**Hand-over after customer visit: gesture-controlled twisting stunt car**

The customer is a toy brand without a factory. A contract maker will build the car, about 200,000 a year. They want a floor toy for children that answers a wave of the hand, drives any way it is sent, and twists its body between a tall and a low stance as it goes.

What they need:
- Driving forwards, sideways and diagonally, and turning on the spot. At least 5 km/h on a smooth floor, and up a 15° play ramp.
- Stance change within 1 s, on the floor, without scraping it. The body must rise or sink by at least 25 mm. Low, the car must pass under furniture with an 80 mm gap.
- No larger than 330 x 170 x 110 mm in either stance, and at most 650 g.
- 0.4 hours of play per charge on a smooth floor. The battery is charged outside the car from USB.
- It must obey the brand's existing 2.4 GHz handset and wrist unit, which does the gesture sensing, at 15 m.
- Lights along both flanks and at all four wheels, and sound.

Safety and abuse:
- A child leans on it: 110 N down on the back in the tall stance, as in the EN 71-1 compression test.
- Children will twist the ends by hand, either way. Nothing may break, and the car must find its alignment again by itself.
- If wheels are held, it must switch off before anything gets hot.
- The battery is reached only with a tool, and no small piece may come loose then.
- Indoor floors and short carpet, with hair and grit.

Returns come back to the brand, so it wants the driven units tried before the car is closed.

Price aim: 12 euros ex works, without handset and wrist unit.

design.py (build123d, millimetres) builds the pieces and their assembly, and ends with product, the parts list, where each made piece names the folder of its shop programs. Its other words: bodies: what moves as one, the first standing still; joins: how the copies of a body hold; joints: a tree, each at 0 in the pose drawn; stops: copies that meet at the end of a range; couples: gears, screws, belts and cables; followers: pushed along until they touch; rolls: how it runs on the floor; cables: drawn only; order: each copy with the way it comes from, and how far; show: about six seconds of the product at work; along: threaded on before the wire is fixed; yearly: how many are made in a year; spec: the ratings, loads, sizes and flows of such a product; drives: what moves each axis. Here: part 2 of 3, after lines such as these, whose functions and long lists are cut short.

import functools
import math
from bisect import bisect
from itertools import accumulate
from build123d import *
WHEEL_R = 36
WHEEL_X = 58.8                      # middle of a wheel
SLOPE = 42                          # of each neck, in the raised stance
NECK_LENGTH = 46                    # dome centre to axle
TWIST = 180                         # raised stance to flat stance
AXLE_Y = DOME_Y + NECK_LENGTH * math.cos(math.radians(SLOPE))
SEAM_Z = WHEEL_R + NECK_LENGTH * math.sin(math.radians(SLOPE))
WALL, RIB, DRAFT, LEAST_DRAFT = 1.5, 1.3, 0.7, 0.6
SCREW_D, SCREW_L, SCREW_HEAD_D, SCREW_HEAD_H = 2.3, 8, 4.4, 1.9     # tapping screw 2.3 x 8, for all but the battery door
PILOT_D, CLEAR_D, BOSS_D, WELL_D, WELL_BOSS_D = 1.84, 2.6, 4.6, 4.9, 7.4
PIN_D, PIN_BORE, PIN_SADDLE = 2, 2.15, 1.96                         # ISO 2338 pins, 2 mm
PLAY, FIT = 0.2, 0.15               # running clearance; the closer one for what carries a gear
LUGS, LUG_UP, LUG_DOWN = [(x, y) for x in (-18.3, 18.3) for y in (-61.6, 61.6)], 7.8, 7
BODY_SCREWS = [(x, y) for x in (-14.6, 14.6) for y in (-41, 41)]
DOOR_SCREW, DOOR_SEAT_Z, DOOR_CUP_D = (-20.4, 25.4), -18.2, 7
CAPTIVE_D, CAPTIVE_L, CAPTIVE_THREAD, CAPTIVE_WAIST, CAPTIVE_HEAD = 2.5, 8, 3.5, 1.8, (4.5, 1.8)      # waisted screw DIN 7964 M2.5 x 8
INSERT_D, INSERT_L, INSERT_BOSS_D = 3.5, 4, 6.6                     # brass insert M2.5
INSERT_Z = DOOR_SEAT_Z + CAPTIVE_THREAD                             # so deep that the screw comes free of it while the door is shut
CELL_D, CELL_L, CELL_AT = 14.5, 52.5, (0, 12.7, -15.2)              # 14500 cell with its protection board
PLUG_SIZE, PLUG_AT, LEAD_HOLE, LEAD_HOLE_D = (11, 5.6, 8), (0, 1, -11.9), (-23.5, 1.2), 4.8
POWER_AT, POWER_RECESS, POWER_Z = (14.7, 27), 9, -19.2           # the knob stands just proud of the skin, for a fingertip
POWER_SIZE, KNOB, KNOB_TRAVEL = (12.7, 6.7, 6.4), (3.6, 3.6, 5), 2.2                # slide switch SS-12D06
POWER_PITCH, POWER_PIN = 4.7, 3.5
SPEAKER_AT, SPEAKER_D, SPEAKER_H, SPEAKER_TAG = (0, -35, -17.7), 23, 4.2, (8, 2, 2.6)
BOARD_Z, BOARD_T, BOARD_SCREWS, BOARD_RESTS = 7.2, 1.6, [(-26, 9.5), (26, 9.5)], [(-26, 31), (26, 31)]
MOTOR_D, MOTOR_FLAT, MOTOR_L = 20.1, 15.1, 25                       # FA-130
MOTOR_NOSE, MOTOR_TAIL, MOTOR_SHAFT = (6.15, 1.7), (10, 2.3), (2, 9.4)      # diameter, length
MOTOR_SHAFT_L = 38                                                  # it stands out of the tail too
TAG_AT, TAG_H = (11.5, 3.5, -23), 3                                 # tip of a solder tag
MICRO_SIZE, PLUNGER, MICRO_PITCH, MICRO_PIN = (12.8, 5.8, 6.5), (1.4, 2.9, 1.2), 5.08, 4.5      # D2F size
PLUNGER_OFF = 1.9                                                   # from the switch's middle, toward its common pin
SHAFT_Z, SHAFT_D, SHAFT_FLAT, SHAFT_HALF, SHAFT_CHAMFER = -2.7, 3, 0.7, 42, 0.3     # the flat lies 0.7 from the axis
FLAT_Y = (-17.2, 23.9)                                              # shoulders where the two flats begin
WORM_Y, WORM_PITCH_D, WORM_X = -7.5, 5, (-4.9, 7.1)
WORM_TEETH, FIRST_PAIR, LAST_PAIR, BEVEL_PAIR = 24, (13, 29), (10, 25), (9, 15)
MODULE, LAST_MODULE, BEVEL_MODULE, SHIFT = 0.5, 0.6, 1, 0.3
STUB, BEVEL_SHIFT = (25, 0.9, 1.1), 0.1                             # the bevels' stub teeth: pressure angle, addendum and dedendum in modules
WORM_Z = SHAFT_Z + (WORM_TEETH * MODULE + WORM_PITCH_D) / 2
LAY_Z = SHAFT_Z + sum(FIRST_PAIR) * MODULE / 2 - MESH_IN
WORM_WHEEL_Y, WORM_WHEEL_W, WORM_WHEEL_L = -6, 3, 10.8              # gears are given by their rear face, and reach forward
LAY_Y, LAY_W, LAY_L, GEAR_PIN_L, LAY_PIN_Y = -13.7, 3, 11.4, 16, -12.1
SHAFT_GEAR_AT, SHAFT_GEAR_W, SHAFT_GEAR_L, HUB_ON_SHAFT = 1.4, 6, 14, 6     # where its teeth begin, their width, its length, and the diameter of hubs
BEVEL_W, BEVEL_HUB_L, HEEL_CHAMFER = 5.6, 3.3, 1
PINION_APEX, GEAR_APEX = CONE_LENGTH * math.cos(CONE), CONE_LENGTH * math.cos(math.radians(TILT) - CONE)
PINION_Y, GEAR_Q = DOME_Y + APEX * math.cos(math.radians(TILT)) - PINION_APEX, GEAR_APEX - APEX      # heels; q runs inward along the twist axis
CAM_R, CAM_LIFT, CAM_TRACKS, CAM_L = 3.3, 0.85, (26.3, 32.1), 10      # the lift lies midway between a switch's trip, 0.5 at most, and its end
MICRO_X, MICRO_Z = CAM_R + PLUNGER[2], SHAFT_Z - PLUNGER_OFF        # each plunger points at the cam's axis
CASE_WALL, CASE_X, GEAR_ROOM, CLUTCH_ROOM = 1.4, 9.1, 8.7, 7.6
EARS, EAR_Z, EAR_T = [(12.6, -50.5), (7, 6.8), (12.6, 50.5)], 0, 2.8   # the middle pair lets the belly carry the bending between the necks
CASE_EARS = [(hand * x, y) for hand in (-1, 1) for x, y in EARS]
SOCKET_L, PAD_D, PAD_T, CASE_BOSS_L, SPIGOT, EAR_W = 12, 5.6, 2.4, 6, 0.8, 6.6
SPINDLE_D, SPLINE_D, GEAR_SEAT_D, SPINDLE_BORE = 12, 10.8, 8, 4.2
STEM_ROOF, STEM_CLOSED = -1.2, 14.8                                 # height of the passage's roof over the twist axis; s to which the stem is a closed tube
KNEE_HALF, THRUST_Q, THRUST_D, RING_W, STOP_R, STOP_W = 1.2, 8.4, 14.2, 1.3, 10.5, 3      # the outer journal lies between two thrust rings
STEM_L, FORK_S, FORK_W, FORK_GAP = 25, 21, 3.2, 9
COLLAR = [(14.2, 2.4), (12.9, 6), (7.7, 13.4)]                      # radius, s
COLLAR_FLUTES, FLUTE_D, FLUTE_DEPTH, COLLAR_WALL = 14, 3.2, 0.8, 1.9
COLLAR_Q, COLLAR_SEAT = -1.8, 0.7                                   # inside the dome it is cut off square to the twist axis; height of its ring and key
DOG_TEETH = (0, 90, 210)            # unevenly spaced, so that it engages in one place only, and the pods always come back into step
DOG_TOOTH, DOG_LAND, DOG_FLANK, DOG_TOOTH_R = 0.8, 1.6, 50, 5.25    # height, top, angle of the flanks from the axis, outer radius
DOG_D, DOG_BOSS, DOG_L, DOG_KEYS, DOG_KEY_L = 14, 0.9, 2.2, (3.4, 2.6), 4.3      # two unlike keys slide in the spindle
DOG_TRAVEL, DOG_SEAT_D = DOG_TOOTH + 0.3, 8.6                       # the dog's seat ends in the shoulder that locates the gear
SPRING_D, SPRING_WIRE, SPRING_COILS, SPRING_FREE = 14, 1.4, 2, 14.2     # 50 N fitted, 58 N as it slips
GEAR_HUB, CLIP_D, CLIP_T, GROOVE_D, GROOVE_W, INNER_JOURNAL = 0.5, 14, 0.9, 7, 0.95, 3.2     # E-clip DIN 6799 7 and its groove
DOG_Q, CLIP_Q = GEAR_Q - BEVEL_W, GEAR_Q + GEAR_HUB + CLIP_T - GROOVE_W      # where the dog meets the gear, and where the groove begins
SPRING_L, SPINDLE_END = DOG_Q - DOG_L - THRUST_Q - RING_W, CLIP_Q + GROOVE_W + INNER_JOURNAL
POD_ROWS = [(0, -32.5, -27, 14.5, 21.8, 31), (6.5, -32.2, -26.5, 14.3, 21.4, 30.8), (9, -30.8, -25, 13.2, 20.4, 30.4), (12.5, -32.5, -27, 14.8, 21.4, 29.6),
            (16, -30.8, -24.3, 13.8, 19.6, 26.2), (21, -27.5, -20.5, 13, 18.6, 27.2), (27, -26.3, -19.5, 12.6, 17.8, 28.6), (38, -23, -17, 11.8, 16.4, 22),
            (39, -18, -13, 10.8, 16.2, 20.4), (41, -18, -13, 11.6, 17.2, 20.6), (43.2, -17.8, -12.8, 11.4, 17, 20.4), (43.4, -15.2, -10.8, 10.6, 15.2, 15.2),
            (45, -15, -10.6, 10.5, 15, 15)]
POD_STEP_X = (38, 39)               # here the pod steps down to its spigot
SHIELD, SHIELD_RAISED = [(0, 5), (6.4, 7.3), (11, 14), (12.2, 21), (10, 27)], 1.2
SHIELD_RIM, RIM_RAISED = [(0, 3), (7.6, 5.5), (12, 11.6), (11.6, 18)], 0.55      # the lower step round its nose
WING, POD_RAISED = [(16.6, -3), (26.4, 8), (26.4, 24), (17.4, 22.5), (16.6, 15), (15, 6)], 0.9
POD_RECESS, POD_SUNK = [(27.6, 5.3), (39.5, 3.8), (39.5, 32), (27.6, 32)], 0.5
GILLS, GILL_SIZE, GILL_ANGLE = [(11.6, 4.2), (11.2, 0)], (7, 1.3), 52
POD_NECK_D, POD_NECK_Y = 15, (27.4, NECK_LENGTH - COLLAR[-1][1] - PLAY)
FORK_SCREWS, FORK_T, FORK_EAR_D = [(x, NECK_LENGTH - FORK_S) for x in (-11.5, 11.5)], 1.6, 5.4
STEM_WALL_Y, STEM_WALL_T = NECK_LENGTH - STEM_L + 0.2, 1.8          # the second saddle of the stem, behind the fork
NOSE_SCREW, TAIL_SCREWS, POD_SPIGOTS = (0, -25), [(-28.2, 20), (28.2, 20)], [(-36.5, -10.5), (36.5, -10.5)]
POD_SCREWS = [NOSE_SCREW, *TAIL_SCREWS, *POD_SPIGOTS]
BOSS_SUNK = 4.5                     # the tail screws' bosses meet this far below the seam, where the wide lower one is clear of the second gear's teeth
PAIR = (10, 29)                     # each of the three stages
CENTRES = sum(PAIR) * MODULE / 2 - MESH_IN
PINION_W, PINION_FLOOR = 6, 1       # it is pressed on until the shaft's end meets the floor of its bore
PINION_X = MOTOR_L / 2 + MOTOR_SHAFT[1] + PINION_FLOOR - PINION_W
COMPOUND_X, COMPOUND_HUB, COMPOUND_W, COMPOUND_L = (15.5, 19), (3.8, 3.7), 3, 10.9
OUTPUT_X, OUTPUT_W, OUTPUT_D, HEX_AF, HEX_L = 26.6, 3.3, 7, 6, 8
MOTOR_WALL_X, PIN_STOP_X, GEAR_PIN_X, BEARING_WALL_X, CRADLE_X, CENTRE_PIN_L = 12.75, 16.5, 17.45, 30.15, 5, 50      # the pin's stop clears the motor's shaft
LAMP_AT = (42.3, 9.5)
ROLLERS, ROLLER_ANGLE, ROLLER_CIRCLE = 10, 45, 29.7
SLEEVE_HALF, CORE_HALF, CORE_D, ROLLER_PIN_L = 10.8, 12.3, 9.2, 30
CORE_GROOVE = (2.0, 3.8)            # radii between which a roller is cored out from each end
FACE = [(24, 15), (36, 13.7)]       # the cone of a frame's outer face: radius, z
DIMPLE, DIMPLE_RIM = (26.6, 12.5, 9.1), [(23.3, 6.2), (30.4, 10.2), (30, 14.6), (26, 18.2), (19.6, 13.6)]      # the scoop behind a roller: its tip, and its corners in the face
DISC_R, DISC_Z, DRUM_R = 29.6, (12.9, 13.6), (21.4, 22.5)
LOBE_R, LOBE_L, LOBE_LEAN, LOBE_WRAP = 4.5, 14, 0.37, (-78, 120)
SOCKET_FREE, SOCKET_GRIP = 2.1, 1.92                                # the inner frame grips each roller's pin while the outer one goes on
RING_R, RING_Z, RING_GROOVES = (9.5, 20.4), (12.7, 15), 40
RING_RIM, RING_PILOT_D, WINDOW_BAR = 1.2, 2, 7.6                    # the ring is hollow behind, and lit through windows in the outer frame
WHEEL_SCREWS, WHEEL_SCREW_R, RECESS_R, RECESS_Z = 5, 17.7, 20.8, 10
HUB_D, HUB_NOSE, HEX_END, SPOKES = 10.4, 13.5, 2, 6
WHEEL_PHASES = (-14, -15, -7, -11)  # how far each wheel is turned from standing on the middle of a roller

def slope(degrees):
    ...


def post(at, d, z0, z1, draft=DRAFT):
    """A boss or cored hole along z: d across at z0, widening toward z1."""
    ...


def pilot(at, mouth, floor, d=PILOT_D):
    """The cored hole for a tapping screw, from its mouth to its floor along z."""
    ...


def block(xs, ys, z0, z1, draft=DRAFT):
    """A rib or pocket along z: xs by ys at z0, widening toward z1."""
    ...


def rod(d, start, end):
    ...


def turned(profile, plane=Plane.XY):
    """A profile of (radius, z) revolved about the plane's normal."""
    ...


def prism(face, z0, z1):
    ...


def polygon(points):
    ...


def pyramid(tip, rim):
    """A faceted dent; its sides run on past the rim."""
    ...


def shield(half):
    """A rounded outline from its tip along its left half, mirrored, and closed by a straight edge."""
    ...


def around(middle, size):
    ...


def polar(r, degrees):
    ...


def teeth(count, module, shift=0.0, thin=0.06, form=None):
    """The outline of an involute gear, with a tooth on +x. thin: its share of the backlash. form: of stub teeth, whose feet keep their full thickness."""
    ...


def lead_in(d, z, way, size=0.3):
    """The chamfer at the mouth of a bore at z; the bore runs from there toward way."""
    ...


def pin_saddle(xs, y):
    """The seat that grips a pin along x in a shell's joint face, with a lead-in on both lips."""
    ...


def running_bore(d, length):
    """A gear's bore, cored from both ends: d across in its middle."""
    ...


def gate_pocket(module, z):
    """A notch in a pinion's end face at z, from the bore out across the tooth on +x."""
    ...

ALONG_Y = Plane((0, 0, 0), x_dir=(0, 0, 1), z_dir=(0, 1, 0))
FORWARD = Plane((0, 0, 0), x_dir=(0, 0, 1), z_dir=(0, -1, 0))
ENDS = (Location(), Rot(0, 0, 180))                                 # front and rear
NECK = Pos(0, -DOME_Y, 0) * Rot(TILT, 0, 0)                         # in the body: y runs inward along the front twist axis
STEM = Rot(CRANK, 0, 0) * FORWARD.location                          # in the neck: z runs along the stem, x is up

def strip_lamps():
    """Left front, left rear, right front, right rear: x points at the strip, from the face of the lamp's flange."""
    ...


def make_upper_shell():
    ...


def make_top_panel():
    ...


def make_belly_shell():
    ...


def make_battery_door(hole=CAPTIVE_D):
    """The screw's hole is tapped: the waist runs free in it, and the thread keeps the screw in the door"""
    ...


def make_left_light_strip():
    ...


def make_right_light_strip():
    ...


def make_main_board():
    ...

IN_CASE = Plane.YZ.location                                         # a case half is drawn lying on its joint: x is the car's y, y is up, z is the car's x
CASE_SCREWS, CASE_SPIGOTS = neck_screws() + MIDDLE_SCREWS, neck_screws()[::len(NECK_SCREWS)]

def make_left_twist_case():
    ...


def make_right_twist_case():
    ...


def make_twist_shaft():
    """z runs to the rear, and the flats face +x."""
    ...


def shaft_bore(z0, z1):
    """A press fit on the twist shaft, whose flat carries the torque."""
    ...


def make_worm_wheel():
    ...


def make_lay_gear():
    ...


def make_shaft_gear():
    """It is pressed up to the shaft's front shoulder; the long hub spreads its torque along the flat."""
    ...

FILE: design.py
def bevel(count, shift, apex):
    """Teeth that taper from the heel at z = 0 toward the cone's apex on +z."""
    heel = teeth(count, BEVEL_MODULE, shift, 0.1, STUB).outer_wire()
    return Solid.make_loft([heel, Pos(0, 0, BEVEL_W) * heel.scale(1 - BEVEL_W / apex, about=(0, 0, 0))], ruled=True)


def heel_relief(reach):
    """What lies behind the chamfer on a pinion's heel, from its pitch circle out to that radius: the teeth pass the neck's E-clip there."""
    pitch = BEVEL_PAIR[0] * BEVEL_MODULE / 2
    return turned([(pitch, 0), (reach, 0), (reach, HEEL_CHAMFER), (pitch + HEEL_CHAMFER, HEEL_CHAMFER)])


@functools.cache
def make_bevel_pinion():
    """It is pressed on until the shaft's end meets the floor of its bore, which sets the mesh and the shaft's end play."""
    with BuildPart() as pinion:
        add(bevel(BEVEL_PAIR[0], BEVEL_SHIFT, PINION_APEX))
        add(heel_relief(GEAR_ROOM), mode=Mode.SUBTRACT)
        add(post((0, 0), HUB_ON_SHAFT, -BEVEL_HUB_L, 0, 0))
        add([shaft_bore(-BEVEL_HUB_L, SHAFT_HALF - PINION_Y), lead_in(SHAFT_D, -BEVEL_HUB_L, 1)], mode=Mode.SUBTRACT)
    return pinion.part


def face_teeth(z, inner, outer):
    """The clutch's ramped teeth, standing on z between two radii."""
    top, foot = DOG_LAND / 2, DOG_LAND / 2 + DOG_TOOTH * slope(DOG_FLANK)
    with BuildPart() as ring:
        for angle in DOG_TEETH:
            with BuildSketch(Plane.YZ.rotated((0, 0, angle)).offset(GEAR_SEAT_D / 2 - 1)):
                Polygon((-foot, z), (foot, z), (top, z + DOG_TOOTH), (-top, z + DOG_TOOTH), align=None)
            extrude(amount=outer, dir=(*polar(1, angle), 0))
        add(post((0, 0), 2 * outer, z - 1, z + 2, 0).cut(post((0, 0), 2 * inner, z - 1, z + 2, 0)), mode=Mode.INTERSECT)
    return ring.part


@functools.cache
def make_neck_gear():
    """It is loose on the spindle, and drives it through the teeth on its toe."""
    with BuildPart() as gear:
        add(bevel(BEVEL_PAIR[1], -BEVEL_SHIFT, GEAR_APEX))
        add([face_teeth(BEVEL_W, (DOG_SEAT_D + FIT) / 2, DOG_TOOTH_R), post((0, 0), GEAR_SEAT_D + 4, -GEAR_HUB, 0, 0)])
        add([post((0, 0), GEAR_SEAT_D + FIT, BEVEL_W + 1, -1, LEAST_DRAFT), lead_in(GEAR_SEAT_D + 2 * FIT, -GEAR_HUB, 1)], mode=Mode.SUBTRACT)
    return gear.part


@functools.cache
def make_clutch_dog():
    """z runs away from the gear. The spring presses on its flange, and its keys slide in the spindle as it rides over the gear's teeth."""
    end = DOG_L + DOG_KEY_L
    wide, narrow = (block(around(0, width), (0, way * DOG_D), end, 0, LEAST_DRAFT) for way, width in zip((1, -1), DOG_KEYS))
    with BuildPart() as dog:
        add(post((0, 0), SPLINE_D - 0.2, end, DOG_L))
        add(wide.fuse(narrow), mode=Mode.INTERSECT)
        add([post((0, 0), DOG_D, DOG_BOSS, DOG_L, 0), post((0, 0), 2 * DOG_TOOTH_R + 0.2, 0, DOG_BOSS, 5)])
        add([face_teeth(0, GEAR_SEAT_D / 2, DOG_D / 2), post((0, 0), DOG_SEAT_D + FIT, -1, end + 1, LEAST_DRAFT)], mode=Mode.SUBTRACT)
    return dog.part


@functools.cache
def make_clutch_spring():
    with BuildPart() as spring:
        with BuildSketch():
            Circle(SPRING_D / 2)
            Circle(SPRING_D / 2 - SPRING_WIRE, mode=Mode.SUBTRACT)
        extrude(amount=SPRING_L)
    return spring.part


@functools.cache
def make_stance_cam():
    """Two tracks with a lobe each: one for the raised stance, one for the flat."""
    nose, middle = 2, sum(CAM_TRACKS) / 2 - FLAT_Y[1]
    reach = CAM_R + CAM_LIFT - nose
    wrap = math.degrees(math.acos((CAM_R - nose) / reach))
    with BuildSketch() as track:
        with BuildLine():
            heel = CenterArc((0, 0), CAM_R, wrap, 360 - 2 * wrap)
            tip = CenterArc((reach, 0), nose, -wrap, 2 * wrap)
            Line(heel @ 0, tip @ 1)
            Line(heel @ 1, tip @ 0)
        make_face()
    with BuildPart() as cam:
        add(prism(Rot(0, 0, 270 + TWIST * BEVEL_PAIR[1] / BEVEL_PAIR[0]) * track.sketch.face(), 0, middle))
        add(prism(Rot(0, 0, 90) * track.sketch.face(), middle, CAM_L))
        add(post((0, 0), 2 * (CAM_R + CAM_LIFT + 0.1), *around(middle, 1.4), 0))
        add([shaft_bore(0, CAM_L), lead_in(SHAFT_D, 0, 1)], mode=Mode.SUBTRACT)
    return cam.part


# ================================================================ neck
def outboard(solid, q=0.0):
    """What lies outside the plane square to the twist axis at q."""
    return solid.split(ALONG_Y.offset(q), Keep.BOTTOM)


def lead_ways():
    """The passage for the leads, cored along the twist axis from both ends: the bore of the inner leg, and the way down the stem, whose roof opens inside the pod."""
    half, far = SPINDLE_BORE / 2 + 0.1, 50
    over = lambda height, s=-far: STEM * Solid.make_box(far, far, 2 * far, Plane((height, -far / 2, s)))
    low, high = (FORWARD.location * block((-far / 2, top), around(0, SPINDLE_BORE), 0, far, LEAST_DRAFT) for top in (STEM_ROOF, half))
    stem = (low & over(-half)).fuse(high & over(0, STEM_CLOSED))
    bore = ALONG_Y.location * post((0, 0), SPINDLE_BORE - PLAY, -10, far, LEAST_DRAFT)
    return [bore.cut(over(half)).cut(stem), stem]


@functools.cache
def make_neck_spindle():
    """. A hollow crank: a journal at each end of its inner leg, with clutch and gear between them, and the stem that carries the pod."""
    r, ring, seat, groove, shoulder = SPINDLE_D / 2, THRUST_D / 2, GEAR_SEAT_D / 2, GROOVE_D / 2, COLLAR[-1][1] - WALL
    flange, step = THRUST_Q + RING_W, DOG_Q - DOG_L - DOG_TRAVEL
    with BuildPart() as spindle:
        add(turned([(0, -KNEE_HALF), (ring, -KNEE_HALF), (ring, KNEE_HALF), (r, KNEE_HALF), (r, THRUST_Q), (ring, THRUST_Q), (ring, flange), (SPLINE_D / 2, flange),
                    (SPLINE_D / 2, step - 0.3), (SPLINE_D / 2 - 0.3, step), (0, step)], ALONG_Y))
        # a keyway on each side for the dog
        add([Plane.YZ.location * block((DOG_Q - DOG_L - DOG_KEY_L - DOG_TRAVEL - PLAY, DOG_Q), around(0, width + PLAY), way, way * r) for way, width in zip((-1, 1), DOG_KEYS)], mode=Mode.SUBTRACT)
        add(turned([(0, flange), (DOG_SEAT_D / 2, flange), (DOG_SEAT_D / 2, DOG_Q - FIT), (seat, DOG_Q - FIT), (seat, CLIP_Q), (groove, CLIP_Q), (groove, CLIP_Q + GROOVE_W), (seat, CLIP_Q + GROOVE_W),
                    (seat, SPINDLE_END - 0.3), (seat - 0.3, SPINDLE_END), (0, SPINDLE_END)], ALONG_Y))
        add(block(around(0, STOP_W), around(0, 2 * KNEE_HALF), r - 1, STOP_R, 0))
        add(outboard(turned([(0, -4), (r, -4), (r, shoulder - RING_W), (r + COLLAR_SEAT, shoulder - RING_W), (r + COLLAR_SEAT, shoulder), (r, shoulder), (r, STEM_L - 0.3), (r - 0.3, STEM_L), (0, STEM_L)], Plane(STEM))))
        add(STEM * block((r - 1, r + COLLAR_SEAT - 0.1), around(0, WALL), shoulder - 0.5, shoulder + WALL - PLAY, 0))       # the collar's key
        add([STEM * block(around(0, 2 * SPINDLE_D), (way * FORK_GAP / 2, way * SPINDLE_D), *around(FORK_S, FORK_W + 0.15), 0) for way in (1, -1)], mode=Mode.SUBTRACT)
        add(lead_ways(), mode=Mode.SUBTRACT)
    return spindle.part


def collar_back():
    """All that lies inside the plane at which the collar is cut off, in the collar's coordinates."""
    return STEM.inverse() * Solid.make_box(80, 40, 80, Plane((-40, COLLAR_Q, -40)))


@functools.cache
def make_neck_collar():
    (rim, _), (r0, s0), (r1, s1) = COLLAR
    bore, way = SPINDLE_D / 2 + 0.1, Vector(r1 - r0, 0, s1 - s0).normalized()
    out = Vector(way.Z, 0, -way.X)
    with BuildPart() as collar:
        add(turned([*COLLAR, (bore, s1), (bore, s1 - WALL), (bore + COLLAR_SEAT + 0.05, s1 - WALL), (r0 - COLLAR_WALL, s0 - 0.7), (rim - WALL, COLLAR[0][1])]))
        start = Vector(r0, 0, s0) + out * (FLUTE_D / 2 - FLUTE_DEPTH) - way * 6
        flute = Solid.make_cone(FLUTE_D / 2 + 0.15, FLUTE_D / 2 - 0.35, 17, Plane(start, x_dir=out, z_dir=way))
        add([Rot(0, 0, 360 * (k + 0.5) / COLLAR_FLUTES) * flute for k in range(COLLAR_FLUTES)], mode=Mode.SUBTRACT)
        add([block((0, bore + COLLAR_SEAT - 0.1), around(0, WALL + PLAY), s1 - WALL - 0.1, s1, 0), collar_back()], mode=Mode.SUBTRACT)
    return collar.part


@functools.cache
def make_neck_bracket():
    """. A fork on the stem's flats, which two of the pod's screws hold."""
    y, arm, r = NECK_LENGTH - FORK_S, FORK_GAP / 2 + 3, SPINDLE_D / 2
    with BuildPart() as bracket:
        with BuildSketch(Plane.XY.offset(-FORK_T / 2)):
            with Locations(*FORK_SCREWS):
                Circle(FORK_EAR_D / 2)
            with Locations((0, y)):
                Rectangle(2 * FORK_SCREWS[1][0], FORK_W + 0.2)
                Rectangle(2 * r + 1, 6, mode=Mode.SUBTRACT)
            with Locations(*FORK_SCREWS):
                Circle(CLEAR_D / 2, mode=Mode.SUBTRACT)
        extrude(amount=FORK_T)
        add([block(around(0, 2 * arm - 0.15), around(y, FORK_W - 0.15), z, 0, LEAST_DRAFT) for z in (r - 1, -r - 2.4)])
        add(block(around(0, FORK_GAP + 0.05), around(y, 6), -r - 0.1, r, LEAST_DRAFT), mode=Mode.SUBTRACT)
    return bracket.part


# ================================================================ pod
def pod_section(row, hand, inset):
    x, nose, crease_y, crease_z, high, tail = row
    x, high, tail = x - inset * (x >= POD_STEP_X[0]) * (1.6 if x in POD_STEP_X else 1), high - inset, tail - inset
    at = lambda y, z: Vector(hand * (x - z * slope(1) * (x > 0)), y, z)
    crease = at(crease_y + 0.7 * inset, crease_z - 0.8 * inset)
    back = Edge.make_spline([crease, at(0.02 * crease_y, high), at(0.73 * tail, 0.74 * high), at(tail, -1)], parameters=[0, 1, 2, 2.9])
    corners = [back @ 1, at(nose + 1.2 * inset - 0.5, -1), crease]
    return Wire([back, *(Edge.make_line(a, b) for a, b in zip(corners, corners[1:]))])


@functools.cache
def pod_form(inset=0.0):
    """The solid upper half, faceted from row to row, that far under the skin."""
    return Solid.make_loft([pod_section(row, -1, inset) for row in POD_ROWS[:0:-1]] + [pod_section(row, 1, inset) for row in POD_ROWS], ruled=True)


@functools.cache
def pod_half():
    """What the upper and the lower shell share, drawn as the upper."""
    pair = lambda points: [polygon(points), polygon([(-x, y) for x, y in points[::-1]])]
    with BuildSketch() as gills:
        with Locations(*GILLS):
            Rectangle(*GILL_SIZE, rotation=GILL_ANGLE)
        mirror(about=Plane.YZ)
    with BuildPart() as shell:
        add(pod_form())
        add([prism(face, 4, 30) & pod_form(-POD_RAISED) for face in (*pair(WING), *gills.sketch.faces())])
        for outline, raised in ((SHIELD_RIM, RIM_RAISED), (SHIELD, SHIELD_RAISED)):
            add(prism(shield(outline), 4, 30) & Solid.make_loft([pod_section((x, *POD_ROWS[0][1:]), hand, inset - raised) for x, hand, inset in ((15, -1, 1), (0, 1, 0), (15, 1, 1))]))
        add([prism(face, -2, 30).cut(pod_form(POD_SUNK)) for face in pair(POD_RECESS)], mode=Mode.SUBTRACT)
        add(rod(POD_NECK_D, (0, POD_NECK_Y[0], 0), (0, POD_NECK_Y[1], 0)))
        add(pod_form(WALL), mode=Mode.SUBTRACT)
        split(bisect_by=Plane.XY, keep=Keep.TOP)
        # walls for the motors' bosses, the gear pins, the output shafts and the end of the stem
        add([end * wall & pod_form(WALL / 2) for end in ENDS for wall in (block((MOTOR_WALL_X, MOTOR_WALL_X + RIB), around(0, 35), 0, 24, LEAST_DRAFT),
                                                                        *(block((MOTOR_WALL_X + 0.5, COMPOUND_X[0] - 0.25), around(y, 0.9), 0, 24, LEAST_DRAFT) for y in (-1.8, 1.8)),
                                                                        block((GEAR_PIN_X, GEAR_PIN_X + RIB), around(-CENTRES, 6), 0, 24, LEAST_DRAFT),
                                                                        block((PIN_STOP_X, GEAR_PIN_X + 0.5), around(-CENTRES, 1), 0, 24, LEAST_DRAFT),
                                                                        block((BEARING_WALL_X, BEARING_WALL_X + WALL), (-CENTRES - 3.5, 7), 0, 24, LEAST_DRAFT),
                                                                        block((BEARING_WALL_X + 1, POD_SCREWS[-1][0] - 1.3), around(-CENTRES - 0.3, 2.8), 0, 24, LEAST_DRAFT))])
        add(block(around(0, 2 * FORK_SCREWS[1][0] - 2.6), (STEM_WALL_Y, STEM_WALL_Y + STEM_WALL_T), 0, 24, LEAST_DRAFT) & pod_form(WALL / 2))
        add([post(at, FORK_EAR_D + 2 * PLAY, FORK_T / 2, -1, 3) for at in FORK_SCREWS], mode=Mode.SUBTRACT)
        add([block((hand * (LAMP_AT[0] - RIB), hand * POD_ROWS[-1][0]), around(LAMP_AT[1], 1.2), 0.35, 24, LEAST_DRAFT) & pod_form(WALL / 2) for hand in (1, -1)])       # backs each lamp
        saddles = [rod(MOTOR_NOSE[0] + 0.1, (12, CENTRES, 0), (15, CENTRES, 0)), rod(MOTOR_TAIL[0] + 0.1, (12, -CENTRES, 0), (15, -CENTRES, 0)),
                   *pin_saddle((12, 16), 0), *gear_pin_saddle(),
                   *(rod(output_d(x + 1) + FIT, (x, 0, 0), (x + 4, 0, 0)) for x in (BEARING_WALL_X - 1, POD_ROWS[-1][0] - 3))]
        add([end * saddle for end in ENDS for saddle in saddles] + [rod(SPINDLE_D + 0.1, (0, STEM_WALL_Y - 1, 0), (0, POD_NECK_Y[1] + 1, 0))], mode=Mode.SUBTRACT)
        for hand in (1, -1):                                        # notches for the flange and the body of a 3 mm LED
            add([rod(d, (hand * (LAMP_AT[0] - 0.1), LAMP_AT[1], 0), (hand * (LAMP_AT[0] + length), LAMP_AT[1], 0)) for d, length in ((4, 1.1), (3.1, 4))], mode=Mode.SUBTRACT)
    return shell.part


def gear_pin_saddle():
    return pin_saddle((GEAR_PIN_X - 0.1, GEAR_PIN_X + GEAR_PIN_L + 0.1), -CENTRES)


def output_d(x):
    """The output shaft's diameter at x: it has draft from its hexagon to its gear."""
    return OUTPUT_D + 2 * (WHEEL_X + HEX_END - HEX_L - x) * slope(LEAST_DRAFT)


def pod_screws():
    """Each screw's place, the foot of the upper boss and the top of the lower. The outer two bosses are spigots that locate the shells."""
    return [(NOSE_SCREW, 0, 0), *((at, -BOSS_SUNK, -BOSS_SUNK) for at in TAIL_SCREWS), *((at, -SPIGOT, -SPIGOT) for at in POD_SPIGOTS), *((at, FORK_T / 2, -FORK_T / 2) for at in FORK_SCREWS)]


def cradle(reach):
    """. Two ribs across the motors, which reach that far from the axle: their tongues between the flats keep the motors from turning."""
    with BuildPart() as ribs:
        add([block(around(x, RIB - 0.2), around(0, 2 * reach), 1.6, 24, LEAST_DRAFT) for x in (-CRADLE_X, CRADLE_X)])
        add([rod(MOTOR_D + PLAY, (-9, y, 0), (9, y, 0)) & block(around(0, 16), around(y, MOTOR_FLAT + 0.05), 11, 0, LEAST_DRAFT) for y in (-CENTRES, CENTRES)], mode=Mode.SUBTRACT)
    return ribs.part & pod_form(WALL / 2)


@functools.cache
def make_upper_pod_shell():
    room = pod_form(WALL / 2).fuse(*(post(at, BOSS_D + 1, 0, -BOSS_SUNK - 1, 0) for at in TAIL_SCREWS))      # the tail screws' bosses reach into the lower shell
    with BuildPart() as shell:
        add(pod_half())
        add(cradle(CENTRES - 3))
        add([Pos(at) * Rot(0, 0, 270) * post((0, 0), BOSS_D, foot, 24).cut(pilot((0, 0), foot, 24)) & room for at, foot, _ in pod_screws()])
    return shell.part


@functools.cache
def make_lower_pod_shell():
    with BuildPart() as shell:
        add(pod_half())
        add(cradle(CENTRES - MOTOR_FLAT / 2 - 0.2))
        add([post(at, WELL_BOSS_D, 0 if at in POD_SPIGOTS else -top, 24) & pod_form(WALL / 2) for at, _, top in pod_screws()])
        add([hole for at, _, top in pod_screws() for hole in (post(at, WELL_D, WALL - top, 26), post(at, CLEAR_D, -1, WALL - top, 0))], mode=Mode.SUBTRACT)
        add([post(at, BOSS_D + 0.15, SPIGOT, -1, 3) for at in POD_SPIGOTS], mode=Mode.SUBTRACT)
        add(gear_pin_saddle(), mode=Mode.SUBTRACT)
        add([ENDS[1] * cut for cut in gear_pin_saddle()], mode=Mode.SUBTRACT)
        mirror(about=Plane.XY, mode=Mode.REPLACE)
    return shell.part


@functools.cache
def make_motor_pinion():
    bore = MOTOR_SHAFT[0] - 0.05
    with BuildPart() as pinion:
        extrude(teeth(PAIR[0], MODULE, SHIFT), amount=PINION_W, dir=(0, 0, 1))
        add([post((0, 0), bore, 0, PINION_W - PINION_FLOOR, 0), lead_in(bore, 0, 1)], mode=Mode.SUBTRACT)
    return pinion.part


@functools.cache
def make_compound_gear():
    hub_d, hub_l = COMPOUND_HUB
    with BuildPart() as gear:
        extrude(Pos(0, 0, hub_l) * teeth(PAIR[1], MODULE, -SHIFT), amount=COMPOUND_W, dir=(0, 0, 1))
        extrude(Pos(0, 0, hub_l) * teeth(PAIR[0], MODULE, SHIFT), amount=COMPOUND_L - hub_l, dir=(0, 0, 1))
        add(post((0, 0), hub_d, 0, hub_l, LEAST_DRAFT))
        add([*running_bore(PIN_BORE, COMPOUND_L), gate_pocket(MODULE, COMPOUND_L)], mode=Mode.SUBTRACT)
    return gear.part


@functools.cache
def make_output_shaft():
    end = WHEEL_X + HEX_END - OUTPUT_X
    with BuildPart() as shaft:
        extrude(teeth(PAIR[1], MODULE, -SHIFT), amount=OUTPUT_W, dir=(0, 0, 1))
        add(post((0, 0), OUTPUT_D, end - HEX_L, 1, LEAST_DRAFT))
        with BuildSketch(Plane.XY.offset(end - HEX_L)):
            RegularPolygon(HEX_AF / 2, 6, major_radius=False)
        extrude(amount=HEX_L, taper=LEAST_DRAFT)
        chamfer(shaft.edges().group_by(Axis.Z)[-1], 0.4)
        add([pilot((0, 0), face, end / 2) for face in (0, end)], mode=Mode.SUBTRACT)      # cored from both ends
    return shaft.part


# ================================================================ wheel
def roller_seat(hand, k=0):
    """z runs along the roller toward the wheel's outer face, x away from the axle."""
    return Rot(0, 0, 360 * k / ROLLERS) * Pos(ROLLER_CIRCLE, 0, 0) * Rot(-hand * ROLLER_ANGLE, 0, 0)


def face_z(r):
    (r0, z0), (r1, z1) = FACE
    return z0 + (z1 - z0) * (r - r0) / (r1 - r0)


def frame_rim():
    """The profile that both frames share: drum and disc."""
    return [(DRUM_R[0], 0), (DRUM_R[1], 0), (DRUM_R[1] + PLAY, DISC_Z[1]), (DISC_R, DISC_Z[0]), (DISC_R - 0.05, FACE[0][1])]


def with_lobes(dish, socket_w):
    """Ten lobes on a dish, each with a scoop and a socket that opens along the axle."""
    seat, tip, r, half = CORE_HALF + PLAY, ROLLER_PIN_L / 2 + 0.1, SOCKET_FREE / 2, socket_w / 2
    with BuildPart() as lobe:
        with BuildSketch(Plane(roller_seat(1)).offset(seat)):
            with BuildLine():
                arc = CenterArc((0, 0), LOBE_R, LOBE_WRAP[0], LOBE_WRAP[1] - LOBE_WRAP[0])
                Polyline(arc @ 1, arc @ 1 + (arc % 1) * 11, arc @ 0 - (arc % 0) * 11, arc @ 0)
            make_face()
        extrude(amount=LOBE_L, dir=Plane(roller_seat(1)).z_dir - Vector(LOBE_LEAN, 0, 0))
        add([post((0, 0), sum(DRUM_R), 0, 30, 0), post((0, 0), 100, FACE[0][1] - 0.05, 30, 0)], mode=Mode.SUBTRACT)
    socket = roller_seat(1) * Solid.extrude(polygon([(-3, -r, seat - 1), (-3, -r, tip), (-3, r, tip), (-3, r + 5.2, tip - 5), (-3, r + 5.2, seat - 3)]), (6, 0, 0))
    flare = roller_seat(1) * Solid.extrude(polygon([(way * across, -r - 1, z) for way in (1, -1) for across, z in ((half + 0.55, seat - 0.1), (half - 0.1, seat + 0.55))[::way]]), (0, 10, 0))
    socket &= block(around(ROLLER_CIRCLE, socket_w), (0, 20), DISC_Z[0] - 0.7, 0).fuse(flare)
    web = roller_seat(1) * block((-9, 1), (-7.5, -LOBE_R + 0.5), seat, seat + RIB, 0)      # carries the seat's face on up to the disc, to leave no undercut
    web &= turned([(sum(DRUM_R) / 2, 0), (DISC_R, 0), (DISC_R, DISC_Z[0]), (DISC_R - 0.3, DISC_Z[1] + 0.3), (sum(DRUM_R) / 2, DISC_Z[1] + 0.3)])
    dimple = pyramid(DIMPLE, [(*corner, face_z(DISC_R)) for corner in DIMPLE_RIM])
    steps = [Rot(0, 0, 360 * k / ROLLERS) for k in range(ROLLERS)]
    with BuildPart() as frame:
        add(dish)
        add([step * lobe.part.fuse(web) for step in steps])
        add(turned([(FACE[0][0] - 1, face_z(FACE[0][0] - 1)), (40, face_z(40)), (40, 20), (FACE[0][0] - 1, 20)]), mode=Mode.SUBTRACT)
        add([step * cut for step in steps for cut in (socket, dimple)], mode=Mode.SUBTRACT)
    return frame.part


def wheel_screws():
    return [polar(WHEEL_SCREW_R, 360 * k / WHEEL_SCREWS) for k in range(WHEEL_SCREWS)]


def drum_keys(width, z):
    """Tabs of the outer frame's drum, and their notches in the inner one's, between the screws."""
    return [Rot(0, 0, 360 * (k + 0.5) / WHEEL_SCREWS) * block((DRUM_R[0] - 1, DRUM_R[1] + 1), around(0, width), z, 0, 5) for k in range(WHEEL_SCREWS)]


@functools.cache
def make_right_hand_outer_frame():
    floor, seat, bore = RING_Z[0] - RIB, RING_R[1] + PLAY, WELL_D / 2 + 0.3
    with BuildPart() as frame:
        add(with_lobes(turned([*frame_rim(), (seat + 0.05, FACE[0][1]), (seat, RING_Z[0]), (RING_R[0] - PLAY, RING_Z[0]), (RING_R[0] - 0.3, RING_Z[1] - 0.7), (bore + 0.15, RING_Z[1] - 0.7),
                               (bore, HEX_END + WALL + 0.4), (bore + RIB, HEX_END + WALL + 0.4), (bore + RIB + 0.1, floor), (DRUM_R[0] - 0.15, floor)]), SOCKET_FREE))
        add([key & turned([(DRUM_R[0], -2), (DRUM_R[1], -2), (DRUM_R[1], 0), (DRUM_R[0], 0)]) for key in drum_keys(4, -1.6)])
        with BuildSketch(Plane.XY.offset(RING_Z[0])):               # pockets between the spokes
            Circle(RING_R[0] - 1.6)
            Circle(bore + RIB, mode=Mode.SUBTRACT)
            with PolarLocations(RING_R[0] / 2, SPOKES):
                Rectangle(RING_R[0], 1.2, mode=Mode.SUBTRACT)
        extrude(amount=3, mode=Mode.SUBTRACT)
        with BuildSketch(Plane.XY.offset(floor - 1)):               # windows behind the hub ring
            Circle(RING_R[1] - RING_RIM)
            Circle(RING_R[0] + RING_RIM, mode=Mode.SUBTRACT)
            with PolarLocations(WHEEL_SCREW_R, WHEEL_SCREWS):
                Rectangle(WHEEL_SCREW_R, WINDOW_BAR, mode=Mode.SUBTRACT)
        extrude(amount=3, mode=Mode.SUBTRACT)
        add([post(at, BOSS_D + 0.55, floor - 1, RING_Z[1], 0) for at in wheel_screws()], mode=Mode.SUBTRACT)
    return frame.part

@functools.cache
def make_right_hand_inner_frame():
    """Drawn like the outer frame, with z toward its own face, which looks at the pod."""
    floor, hub, bore = RECESS_Z - 1.5, HUB_D / 2, (OUTPUT_D + 0.1) / 2
    with BuildPart() as frame:
        add(with_lobes(turned([*frame_rim(), (RECESS_R + 0.1, FACE[0][1]), (RECESS_R, RECESS_Z), (hub + 0.05, RECESS_Z), (hub, HUB_NOSE), (bore + 0.4, HUB_NOSE), (bore + 0.08, HUB_NOSE - 0.4),
                               (bore, HEX_L - HEX_END), (CLEAR_D / 2, HEX_L - HEX_END), (CLEAR_D / 2, -HEX_END - WALL), (hub - 0.3, -HEX_END - WALL), (hub - 0.15, floor), (DRUM_R[0] - 0.12, floor)]), SOCKET_GRIP))
        add([post(at, WELL_BOSS_D - 0.4, 0, floor + 0.5) for at in wheel_screws()])
        add([Rot(0, 0, 360 * k / WHEEL_SCREWS) * block((WHEEL_SCREW_R + 0.5, DRUM_R[0] + 0.3), around(0, WELL_BOSS_D - 0.8), 0, floor + 0.5) for k in range(WHEEL_SCREWS)])
        add([hole for at in wheel_screws() for hole in (post(at, WELL_D, WALL, RECESS_Z + 0.5), post(at, CLEAR_D, -1, WALL, 0))] + drum_keys(4.1, 2.2), mode=Mode.SUBTRACT)
        with BuildSketch(Plane.XY.offset(-HEX_END)):
            RegularPolygon((HEX_AF + 0.08) / 2 - HEX_L * slope(LEAST_DRAFT), 6, major_radius=False)
        extrude(amount=HEX_L + 0.1, taper=-LEAST_DRAFT, mode=Mode.SUBTRACT)
    return frame.part


@functools.cache
def make_left_hand_outer_frame():
    with BuildPart() as frame:
        add(mirror(make_right_hand_outer_frame(), Plane.XZ, mode=Mode.PRIVATE))
    return frame.part


@functools.cache
def make_left_hand_inner_frame():
    with BuildPart() as frame:
        add(mirror(make_right_hand_inner_frame(), Plane.XZ, mode=Mode.PRIVATE))
    return frame.part


@functools.cache
def make_hub_ring():
    (inner, outer), (low, high) = RING_R, RING_Z
    with BuildPart() as ring:
        add(turned([(inner, low), (inner + RING_RIM, low), (inner + RING_RIM + 0.4, high - RIB), (outer - RING_RIM - 0.4, high - RIB), (outer - RING_RIM, low),
                    (outer, low), (outer - 0.05, high - 0.8), (outer - 1.2, high), (inner + 1.2, high), (inner + 0.05, high - 0.8)]))
        with BuildSketch(Plane.XY.offset(high)):                    # the swirl of fine grooves
            with PolarLocations((inner + outer) / 2, RING_GROOVES):
                Rectangle(outer - inner - 2.6, 0.8, rotation=22)
        extrude(amount=-0.3, mode=Mode.SUBTRACT)
        add([post(at, BOSS_D, 0, high - RIB + 0.2) for at in wheel_screws()])
        add([pilot(at, 0, high - WALL, RING_PILOT_D) for at in wheel_screws()], mode=Mode.SUBTRACT)
    return ring.part


def core_r(z):
    """The core is thickest in the middle, which gives it draft and keys the sleeve."""
    return CORE_D / 2 + (CORE_HALF - abs(z)) * slope(1)


@functools.cache
def make_roller_core():
    with BuildPart() as core:
        (hub, rim), bore, lean = CORE_GROOVE, (PIN_D + 0.12) / 2, CORE_HALF * slope(DRAFT)
        half = [(core_r(CORE_HALF - 0.3), CORE_HALF - 0.3), (CORE_D / 2 - 0.3, CORE_HALF), (rim, CORE_HALF), (rim - lean, RIB / 2), (hub + lean, RIB / 2), (hub, CORE_HALF), (bore + lean, CORE_HALF)]
        add(turned([(core_r(0), 0), *half, (bore, 0), *[(r, -z) for r, z in half[::-1]]]))
    return core.part


@functools.cache
def make_roller_sleeve():
    """A barrel whose outline, seen along the axle, lies on the wheel's circle."""
    barrel = lambda z: (math.sqrt(WHEEL_R ** 2 - (z * math.sin(math.radians(ROLLER_ANGLE))) ** 2) - ROLLER_CIRCLE - 0.2 * (z / SLEEVE_HALF) ** 2, z)
    with BuildPart() as sleeve:
        with BuildSketch(Plane.XZ):
            with BuildLine():
                ThreePointArc(barrel(-SLEEVE_HALF), barrel(0), barrel(SLEEVE_HALF))
                Polyline(barrel(SLEEVE_HALF), (core_r(SLEEVE_HALF), SLEEVE_HALF), (core_r(0), 0), (core_r(SLEEVE_HALF), -SLEEVE_HALF), barrel(-SLEEVE_HALF))
            make_face()
        revolve(axis=Axis.Z)
    return sleeve.part


# ================================================================ bought pieces
@functools.cache
def make_screw():
    r, head, point = SCREW_D / 2, SCREW_HEAD_D / 2, 0.8 * SCREW_D
    with BuildPart() as screw:
        add(turned([(0, -SCREW_L), (0.25, -SCREW_L), (r, point - SCREW_L), (r, 0), (head, 0), (head, 1.1), (1.45, SCREW_HEAD_H), (0, SCREW_HEAD_H)]))
        with BuildSketch(Plane.XY.offset(SCREW_HEAD_H)):
            Rectangle(2.2, 0.5)
            Rectangle(0.5, 2.2)
        extrude(amount=-1, mode=Mode.SUBTRACT)
    return screw.part


@functools.cache
def make_captive_screw():
    (head, high), r, waist, start = CAPTIVE_HEAD, CAPTIVE_D / 2, CAPTIVE_WAIST / 2, CAPTIVE_THREAD - CAPTIVE_L
    with BuildPart() as screw:
        add(turned([(0, -CAPTIVE_L), (r - 0.3, -CAPTIVE_L), (r, 0.3 - CAPTIVE_L), (r, start), (waist, start), (waist, 0), (head / 2, 0), (head / 2, high - 0.5), (head / 2 - 0.5, high), (0, high)]))
        with BuildSketch(Plane.XY.offset(high)):
            Rectangle(2.4, 0.5)
            Rectangle(0.5, 2.4)
        extrude(amount=-1, mode=Mode.SUBTRACT)
    return screw.part


@functools.cache
def make_insert():
    with BuildPart() as insert:
        with BuildSketch():
            Circle(INSERT_D / 2)
            Circle(CAPTIVE_D / 2, mode=Mode.SUBTRACT)
        extrude(amount=-INSERT_L)
    return insert.part


@functools.cache
def make_pin(length):
    r = PIN_D / 2
    with BuildPart() as pin:
        add(turned([(0, 0), (r - 0.2, 0), (r, 0.2), (r, length - 0.2), (r - 0.2, length), (0, length)]))
    return pin.part


@functools.cache
def make_clip():
    """DIN 6799 7, open toward +x."""
    with BuildPart() as clip:
        with BuildSketch():
            Circle(CLIP_D / 2)
            Circle(GROOVE_D / 2, mode=Mode.SUBTRACT)
            Rectangle(CLIP_D, 0.85 * GROOVE_D, align=(Align.MIN, Align.CENTER), mode=Mode.SUBTRACT)
        extrude(amount=CLIP_T)
    return clip.part


@functools.cache
def make_motor():
    """130 size: the shaft leaves the front face along +z; two solder tags stand on the end cap."""
    with BuildPart() as motor:
        with BuildSketch():
            Circle(MOTOR_D / 2)
            Rectangle(MOTOR_D, MOTOR_FLAT, mode=Mode.INTERSECT)
        extrude(amount=-MOTOR_L)
        add([post((0, 0), MOTOR_NOSE[0], 0, MOTOR_NOSE[1], 0), post((0, 0), MOTOR_TAIL[0], -MOTOR_L, -MOTOR_L - MOTOR_TAIL[1], 0)])
        add([block((TAG_AT[0] - TAG_H, TAG_AT[0]), around(way * TAG_AT[1], 0.4), *around(TAG_AT[2], 2), 0) for way in (1, -1)])
        add(post((0, 0), MOTOR_SHAFT[0] + 0.06, -MOTOR_SHAFT_L, MOTOR_NOSE[1], 0), mode=Mode.SUBTRACT)
    return motor.part


@functools.cache
def make_motor_shaft():
    r, end = MOTOR_SHAFT[0] / 2, MOTOR_SHAFT[1]
    with BuildPart() as shaft:
        add(turned([(0, end - MOTOR_SHAFT_L), (r, end - MOTOR_SHAFT_L), (r, end - 0.2), (r - 0.2, end), (0, end)]))
    return shaft.part


@functools.cache
def make_capacitor():
    """A ceramic disc, drawn where it lies on its motor."""
    x, y, z = TAG_AT[0] - 0.6, TAG_AT[1], TAG_AT[2] + 1
    with BuildPart() as capacitor:
        add(rod(4, (x - 0.8, 0, z + 3.6), (x + 1, 0, z + 3.6)))
        for way in (1, -1):
            add([rod(0.5, (x, way * 1, z + 2.6), (x, way * (y - 0.5), z + 0.1)), block(around(x, 0.6), around(way * (y - 0.5), 0.6), z - 1.6, z + 0.4, 0)])
    return capacitor.part


@functools.cache
def make_worm():
    """One start, right hand. The motor's shaft bottoms in its blind bore."""
    lead, length, r, bore = math.pi * MODULE, WORM_X[1] - WORM_X[0], WORM_PITCH_D / 2, MOTOR_SHAFT[0] - 0.01
    groove = [(r + h, 0, way * (lead / 4 + 0.03 + h * slope(20))) for h, way in ((-1.25 * MODULE, -1), (1.2 * MODULE, -1), (1.2 * MODULE, 1), (-1.25 * MODULE, 1))]
    turn = Solid.sweep(polygon(groove), Edge.make_helix(lead, lead, r), is_frenet=True)
    with BuildPart() as worm:
        add(post((0, 0), 2 * (r + MODULE), 0, length, 0).rotate(Axis.Z, 45))
        for k in range(-1, math.ceil(length / lead) + 1):
            add(Pos(0, 0, k * lead) * turn, mode=Mode.SUBTRACT)
        add([post((0, 0), bore, 0, MOTOR_SHAFT[1] - CASE_X + WORM_X[1], 0), lead_in(bore, 0, 1)], mode=Mode.SUBTRACT)
    return worm.part


@functools.cache
def make_lamp():
    """LED 3."""
    with BuildPart() as lamp:
        add([post((0, 0), 3.8, 0, 1, 0), post((0, 0), 3, 1, 3.7, 0), block(around(0, 3), around(0, 0.5), -4, 0, 0)])
        with Locations((0, 0, 3.7)):
            Sphere(1.49)
    return lamp.part


@functools.cache
def make_micro_switch():
    long, wide, high = MICRO_SIZE
    with BuildPart() as switch:
        add(block(around(0, long), around(0, wide), -high, 0, 0))
        add([block(around(k * MICRO_PITCH, 0.9), around(0, 0.4), -high - MICRO_PIN, -high, 0) for k in (-1, 0, 1)])
        add(block(around(PLUNGER_OFF, PLUNGER[0] + 0.1), around(0, PLUNGER[1] + 0.1), -3, 0, 0), mode=Mode.SUBTRACT)
    return switch.part


@functools.cache
def make_switch_plunger():
    long, wide, high = PLUNGER
    with BuildPart() as plunger:
        with BuildSketch(Plane.XZ):
            with BuildLine():
                Polyline((long / 2, high - long / 2), (long / 2, -2), (-long / 2, -2), (-long / 2, high - long / 2))
                ThreePointArc((-long / 2, high - long / 2), (0, high), (long / 2, high - long / 2))
            make_face()
        extrude(amount=wide / 2, both=True)
    return plunger.part


@functools.cache
def make_power_switch():
    long, wide, high = POWER_SIZE
    with BuildPart() as switch:
        add(block(around(0, long), around(0, wide), 0, high, 0))
        add([block(around(k * POWER_PITCH, 1.2), around(0, 0.6), high, high + POWER_PIN, 0) for k in (-1, 0, 1)])
        add(block(around(0, KNOB[0] + KNOB_TRAVEL), around(0, KNOB[1] + 0.1), 0, 2, 0), mode=Mode.SUBTRACT)
    return switch.part


@functools.cache
def make_switch_knob():
    with BuildPart() as knob:
        add(block(around(0, KNOB[0]), around(0, KNOB[1]), -KNOB[2], 1.95, 0))
    return knob.part


@functools.cache
def make_speaker():
    r = SPEAKER_D / 2
    with BuildPart() as speaker:
        add(turned([(0, 1), (r - 2, 0.4), (r - 2, 0), (r, 0), (r, 1.8), (r - 2, 2.2), (5, 2.2), (5, SPEAKER_H), (0, SPEAKER_H)]))
        add([block(around(SPEAKER_TAG[0], 2), around(way * SPEAKER_TAG[1], 2), 2, SPEAKER_TAG[2], 0) for way in (1, -1)])
    return speaker.part


@functools.cache
def make_battery():
    with BuildPart() as cell:
        Cylinder(CELL_D / 2, CELL_L)
        fillet(cell.edges().filter_by(GeomType.CIRCLE), 1)
    return cell.part


@functools.cache
def make_battery_socket():
    long, wide, high = PLUG_SIZE
    with BuildPart() as socket:
        add(block((-long, 0), around(0, wide), *around(0, high), 0))
        add(block((-5, 0), around(0, wide - 1.6), *around(0, high - 1.6), 0), mode=Mode.SUBTRACT)
    return socket.part


@functools.cache
def make_battery_plug():
    long, wide, high = PLUG_SIZE
    with BuildPart() as plug:
        add([block((0, long - 4), around(0, wide), *around(0, high), 0), block((-4.8, 0), around(0, wide - 1.62), *around(0, high - 1.62), 0)])
    return plug.part


# ================================================================ where the pieces stand
def mesh(angle, count, toward, mate):
    """The angle of a gear of mate teeth that meshes with one of count teeth at that angle, and lies in that direction from it."""
    return toward + 180 + (180 - (angle - toward) * count) / mate


def screwed(at, way):
    """A screw whose head bears at that point, and points that way."""
    return Plane(at, z_dir=-Vector(way)).location


BODY = Pos(0, 0, SEAM_Z)
NECKS = [BODY * end * NECK for end in ENDS]
PODS = [end * Pos(0, -AXLE_Y, WHEEL_R) * Rot(SLOPE, 0, 0) for end in ENDS]
CORNERS = ["front left", "front right", "rear right", "rear left"]
HANDS = [1, -1, 1, -1]
AXLES = [pod * end * Plane.YZ.location for pod in PODS for end in ENDS]       # z runs out along an axle; its motor lies on +x
WHEEL_ANGLES = [270 - hand * SLOPE + phase for hand, phase in zip(HANDS, WHEEL_PHASES)]
SECOND_ANGLES = [mesh(angle, PAIR[1], 180, PAIR[0]) for angle in WHEEL_ANGLES]
FIRST_ANGLES = [mesh(angle, PAIR[1], 0, PAIR[0]) for angle in SECOND_ANGLES]
PINION_ANGLES = [mesh(angle, PAIR[1], 0, PAIR[0]) for angle in FIRST_ANGLES]
WHEELS = [axle * Pos(0, 0, WHEEL_X) * Rot(0, 0, angle) for axle, angle in zip(AXLES, WHEEL_ANGLES)]
SEATS = [wheel * roller_seat(hand, k) for wheel, hand in zip(WHEELS, HANDS) for k in range(ROLLERS)]
MOTORS = [axle * Pos(CENTRES, 0, MOTOR_L / 2) * Rot(0, 0, -90) for axle in AXLES]      # the tags face the lower shell, which goes on last
MOTORS.append(BODY * Plane((CASE_X, WORM_Y, WORM_Z), x_dir=(0, 1, 0), z_dir=(-1, 0, 0)).location)
LAMPS = [axle * Pos(hand * LAMP_AT[1], 0, LAMP_AT[0]) for axle, hand in zip(AXLES, HANDS)]
MICROS = [BODY * Plane((way * MICRO_X, y, MICRO_Z), x_dir=(0, 0, 1), z_dir=(-way, 0, 0)).location for way, y in ((1, CAM_TRACKS[1]), (-1, CAM_TRACKS[0]))]
SIDE_LAMPS = [BODY * place * Pos(-1, 0, 0) * Rot(0, 90, 0) for place in strip_lamps()]
LAY_ANGLE = mesh(0, LAST_PAIR[1], 0, LAST_PAIR[0])
WORM_WHEEL_ANGLE = mesh(LAY_ANGLE, FIRST_PAIR[1], 180, FIRST_PAIR[0])
WORM_ANGLE = 174
POWER = BODY * Pos(*POWER_AT, POWER_Z)


def on_shaft(y, plane=FORWARD, z=SHAFT_Z):
    return BODY * Pos(0, y, z) * plane.location


if __name__ == "__main__":
    screw, up, down = make_screw(), (0, 0, 1), (0, 0, -1)
    assembly = Compound(children=[
        BODY * make_belly_shell(),  # Belly shell-1
        BODY * make_upper_shell(),  # Upper shell-1
        BODY * make_top_panel(),  # Top panel-1
        BODY * make_left_light_strip(),  # Left light strip-1
        BODY * make_right_light_strip(),  # Right light strip-1
        BODY * make_battery_door(),  # Battery door-1
        BODY * Pos(CELL_AT) * Rot(0, 90, 0) * make_battery(),  # Battery-1
        BODY * Pos(PLUG_AT) * make_battery_socket(),  # Battery socket-1
        BODY * Pos(PLUG_AT) * make_battery_plug(),  # Battery plug-1
        POWER * make_power_switch(),  # Power switch-1
        POWER * Pos(-KNOB_TRAVEL / 2, 0, 0) * make_switch_knob(),  # Switch knob-1
        BODY * Pos(SPEAKER_AT) * make_speaker(),  # Speaker-1
        BODY * Pos(0, 0, BOARD_Z) * make_main_board(),  # Main board-1
        BODY * IN_CASE * make_left_twist_case(),  # Left twist case-1
        BODY * IN_CASE * make_right_twist_case(),  # Right twist case-1
        MOTORS[4] * Pos(0, 0, CASE_X - WORM_X[1]) * Rot(0, 0, WORM_ANGLE) * make_worm(),  # Worm-1
        on_shaft(WORM_WHEEL_Y) * Rot(0, 0, WORM_WHEEL_ANGLE) * make_worm_wheel(),  # Worm wheel-1
        on_shaft(LAY_Y, z=LAY_Z) * Rot(0, 0, LAY_ANGLE) * make_lay_gear(),  # Lay gear-1
        on_shaft(0, ALONG_Y) * make_twist_shaft(),  # Twist shaft-1
        on_shaft(FLAT_Y[0]) * make_shaft_gear(),  # Shaft gear-1
        on_shaft(FLAT_Y[1], ALONG_Y) * make_stance_cam(),  # Stance cam-1
        *[end * on_shaft(-PINION_Y) * make_bevel_pinion() for end in ENDS],  # Bevel pinion
        *[place * make_micro_switch() for place in MICROS],  # Stance switch
        *[place * Pos(PLUNGER_OFF, 0, -pressed) * make_switch_plunger() for place, pressed in zip(MICROS, (CAM_LIFT, 0))],  # Switch plunger
        *[neck * make_neck_spindle() for neck in NECKS],  # Neck spindle
        *[neck * Pos(0, GEAR_Q, 0) * FORWARD.location * make_neck_gear() for neck in NECKS],  # Neck gear
        *[neck * Pos(0, DOG_Q, 0) * FORWARD.location * make_clutch_dog() for neck in NECKS],  # Clutch dog
        *[neck * Pos(0, DOG_Q - DOG_L, 0) * FORWARD.location * make_clutch_spring() for neck in NECKS],  # Clutch spring
        *[neck * Pos(0, CLIP_Q + GROOVE_W, 0) * FORWARD.location * make_clip() for neck in NECKS],  # Spring clip
        *[neck * STEM * make_neck_collar() for neck in NECKS],  # Neck collar
        *[pod * make_neck_bracket() for pod in PODS],  # Neck bracket
        *[pod * make_upper_pod_shell() for pod in PODS],  # Upper pod shell
        *[pod * make_lower_pod_shell() for pod in PODS],  # Lower pod shell
        *[place * make_motor() for place in MOTORS],  # Motor
        *[place * make_motor_shaft() for place in MOTORS],  # Motor shaft
        *[place * make_capacitor() for place in MOTORS],  # Capacitor
        *[axle * Pos(CENTRES, 0, PINION_X) * Rot(0, 0, angle) * make_motor_pinion() for axle, angle in zip(AXLES, PINION_ANGLES)],  # Motor pinion
        *[axle * Pos(0, 0, COMPOUND_X[0]) * Rot(0, 0, angle) * make_compound_gear() for axle, angle in zip(AXLES, FIRST_ANGLES)],  # Compound gear
        *[axle * Pos(-CENTRES, 0, COMPOUND_X[1]) * Rot(0, 0, angle) * make_compound_gear() for axle, angle in zip(AXLES, SECOND_ANGLES)],  # Compound gear
        *[axle * Pos(0, 0, OUTPUT_X) * Rot(0, 0, angle) * make_output_shaft() for axle, angle in zip(AXLES, WHEEL_ANGLES)],  # Output shaft
        *[axle * Pos(0, 0, -CENTRE_PIN_L / 2) * make_pin(CENTRE_PIN_L) for axle in AXLES[::2]],  # Centre pin
        *[axle * Pos(-CENTRES, 0, GEAR_PIN_X) * make_pin(GEAR_PIN_L) for axle in AXLES],  # Gear pin
        on_shaft(LAY_PIN_Y, z=LAY_Z) * make_pin(GEAR_PIN_L),  # Gear pin-5
        *[place * make_lamp() for place in LAMPS],  # Wheel lamp
        *[place * make_lamp() for place in SIDE_LAMPS],  # Strip lamp
        *[wheel * Rot(180, 0, 0) * make_right_hand_inner_frame() for wheel in WHEELS[::2]],  # Right hand inner frame
        *[wheel * Rot(180, 0, 0) * make_left_hand_inner_frame() for wheel in WHEELS[1::2]],  # Left hand inner frame
        *[wheel * make_right_hand_outer_frame() for wheel in WHEELS[::2]],  # Right hand outer frame
        *[wheel * make_left_hand_outer_frame() for wheel in WHEELS[1::2]],  # Left hand outer frame
        *[wheel * make_hub_ring() for wheel in WHEELS],  # Hub ring
        *[seat * make_roller_core() for seat in SEATS],  # Roller core
        *[seat * make_roller_sleeve() for seat in SEATS],  # Roller sleeve
        *[seat * Pos(0, 0, -ROLLER_PIN_L / 2) * make_pin(ROLLER_PIN_L) for seat in SEATS],  # Roller pin
        *[wheel * screwed((*at, -WALL), up) * screw for wheel in WHEELS for at in wheel_screws()],  # Wheel screw
        *[wheel * Pos(0, 0, HEX_END + WALL) * screw for wheel in WHEELS],  # Axle screw
        *[pod * screwed((*at, top - WALL), up) * screw for pod in PODS for at, _, top in pod_screws()],  # Pod screw
        *[BODY * IN_CASE * screwed((*at, -PAD_T), up) * screw for at in CASE_SCREWS],  # Case screw
        *[BODY * Pos(*at, EAR_Z + EAR_T) * screw for at in CASE_EARS],  # Mounting screw
        *[BODY * Pos(*at, BOARD_Z + BOARD_T) * screw for at in BOARD_SCREWS],  # Board screw
        *[BODY * screwed((*at, -WALL), up) * screw for at in BODY_SCREWS + LUGS],  # Body screw
        BODY * Pos(*DOOR_SCREW, INSERT_Z + INSERT_L) * make_insert(),  # Door insert-1
        BODY * screwed((*DOOR_SCREW, DOOR_SEAT_Z - WALL), up) * make_captive_screw(),  # Door screw-1
    ])


# ================================================================ the product
def made(name, material, finish, **more):
    return {name: {"folder": name.lower().replace(" ", "_"), "material": material, "finish": finish, **more}}


TURQUOISE, BLACK, SMOKED, NATURAL = "#35cdf2 plastic", "#0e0e10 plastic", "#2b2629 smoked translucent plastic", "#eeeae0 plastic"
MOTOR = "FA-130 brushed DC motor 3.7 V, 13000 rpm, 0.0035 N m at stall"
MICRO = "subminiature micro switch 1 A"
SLIDE = "slide switch SS-12D06 6 A"
CONNECTOR = "battery connector, 2 poles, keyed, 7 A"
PIECES = {
    **made("Belly shell", "ABS", TURQUOISE), **made("Upper shell", "ABS", TURQUOISE), **made("Top panel", "ABS", BLACK, set=True), **made("Battery door", "ABS", TURQUOISE),
    **made("Left light strip", "PC", SMOKED), **made("Right light strip", "PC", SMOKED), **made("Main board", "FR4", "green"),
    **made("Left twist case", "ABS", NATURAL), **made("Right twist case", "ABS", NATURAL),
    **made("Worm wheel", "acetal (POM)", NATURAL), **made("Lay gear", "PA6", NATURAL), **made("Shaft gear", "acetal (POM)", NATURAL), **made("Clutch dog", "acetal (POM)", NATURAL),
    **made("Twist shaft", "free-cutting steel 11SMnPb30", "zinc steel"), **made("Clutch spring", "spring steel", "steel"), **made("Stance cam", "acetal (POM)", NATURAL),
    **made("Bevel pinion", "acetal (POM)", NATURAL), **made("Neck gear", "PA6", NATURAL), **made("Neck spindle", "PA6-GF30", BLACK), **made("Neck collar", "ABS", BLACK),
    **made("Neck bracket", "stainless steel 17-4PH", "steel"), **made("Upper pod shell", "ABS", BLACK), **made("Lower pod shell", "ABS", BLACK),
    **made("Motor pinion", "acetal (POM)", NATURAL), **made("Compound gear", "acetal (POM)", NATURAL), **made("Output shaft", "acetal (POM)", NATURAL),
    **made("Right hand inner frame", "PC", SMOKED), **made("Left hand inner frame", "PC", SMOKED), **made("Right hand outer frame", "PC", SMOKED), **made("Left hand outer frame", "PC", SMOKED),
    **made("Hub ring", "PC", "#80696f translucent plastic"), **made("Roller core", "PP", "white plastic"), **made("Roller sleeve", "TPE", "#4fd0ee plastic"),
    "Motor": {"bought": MOTOR, "finish": "zinc steel", "material": "steel", "grams": 15},
    "Motor shaft": {"bought": MOTOR, "finish": "steel", "material": "steel", "grams": 0.9},
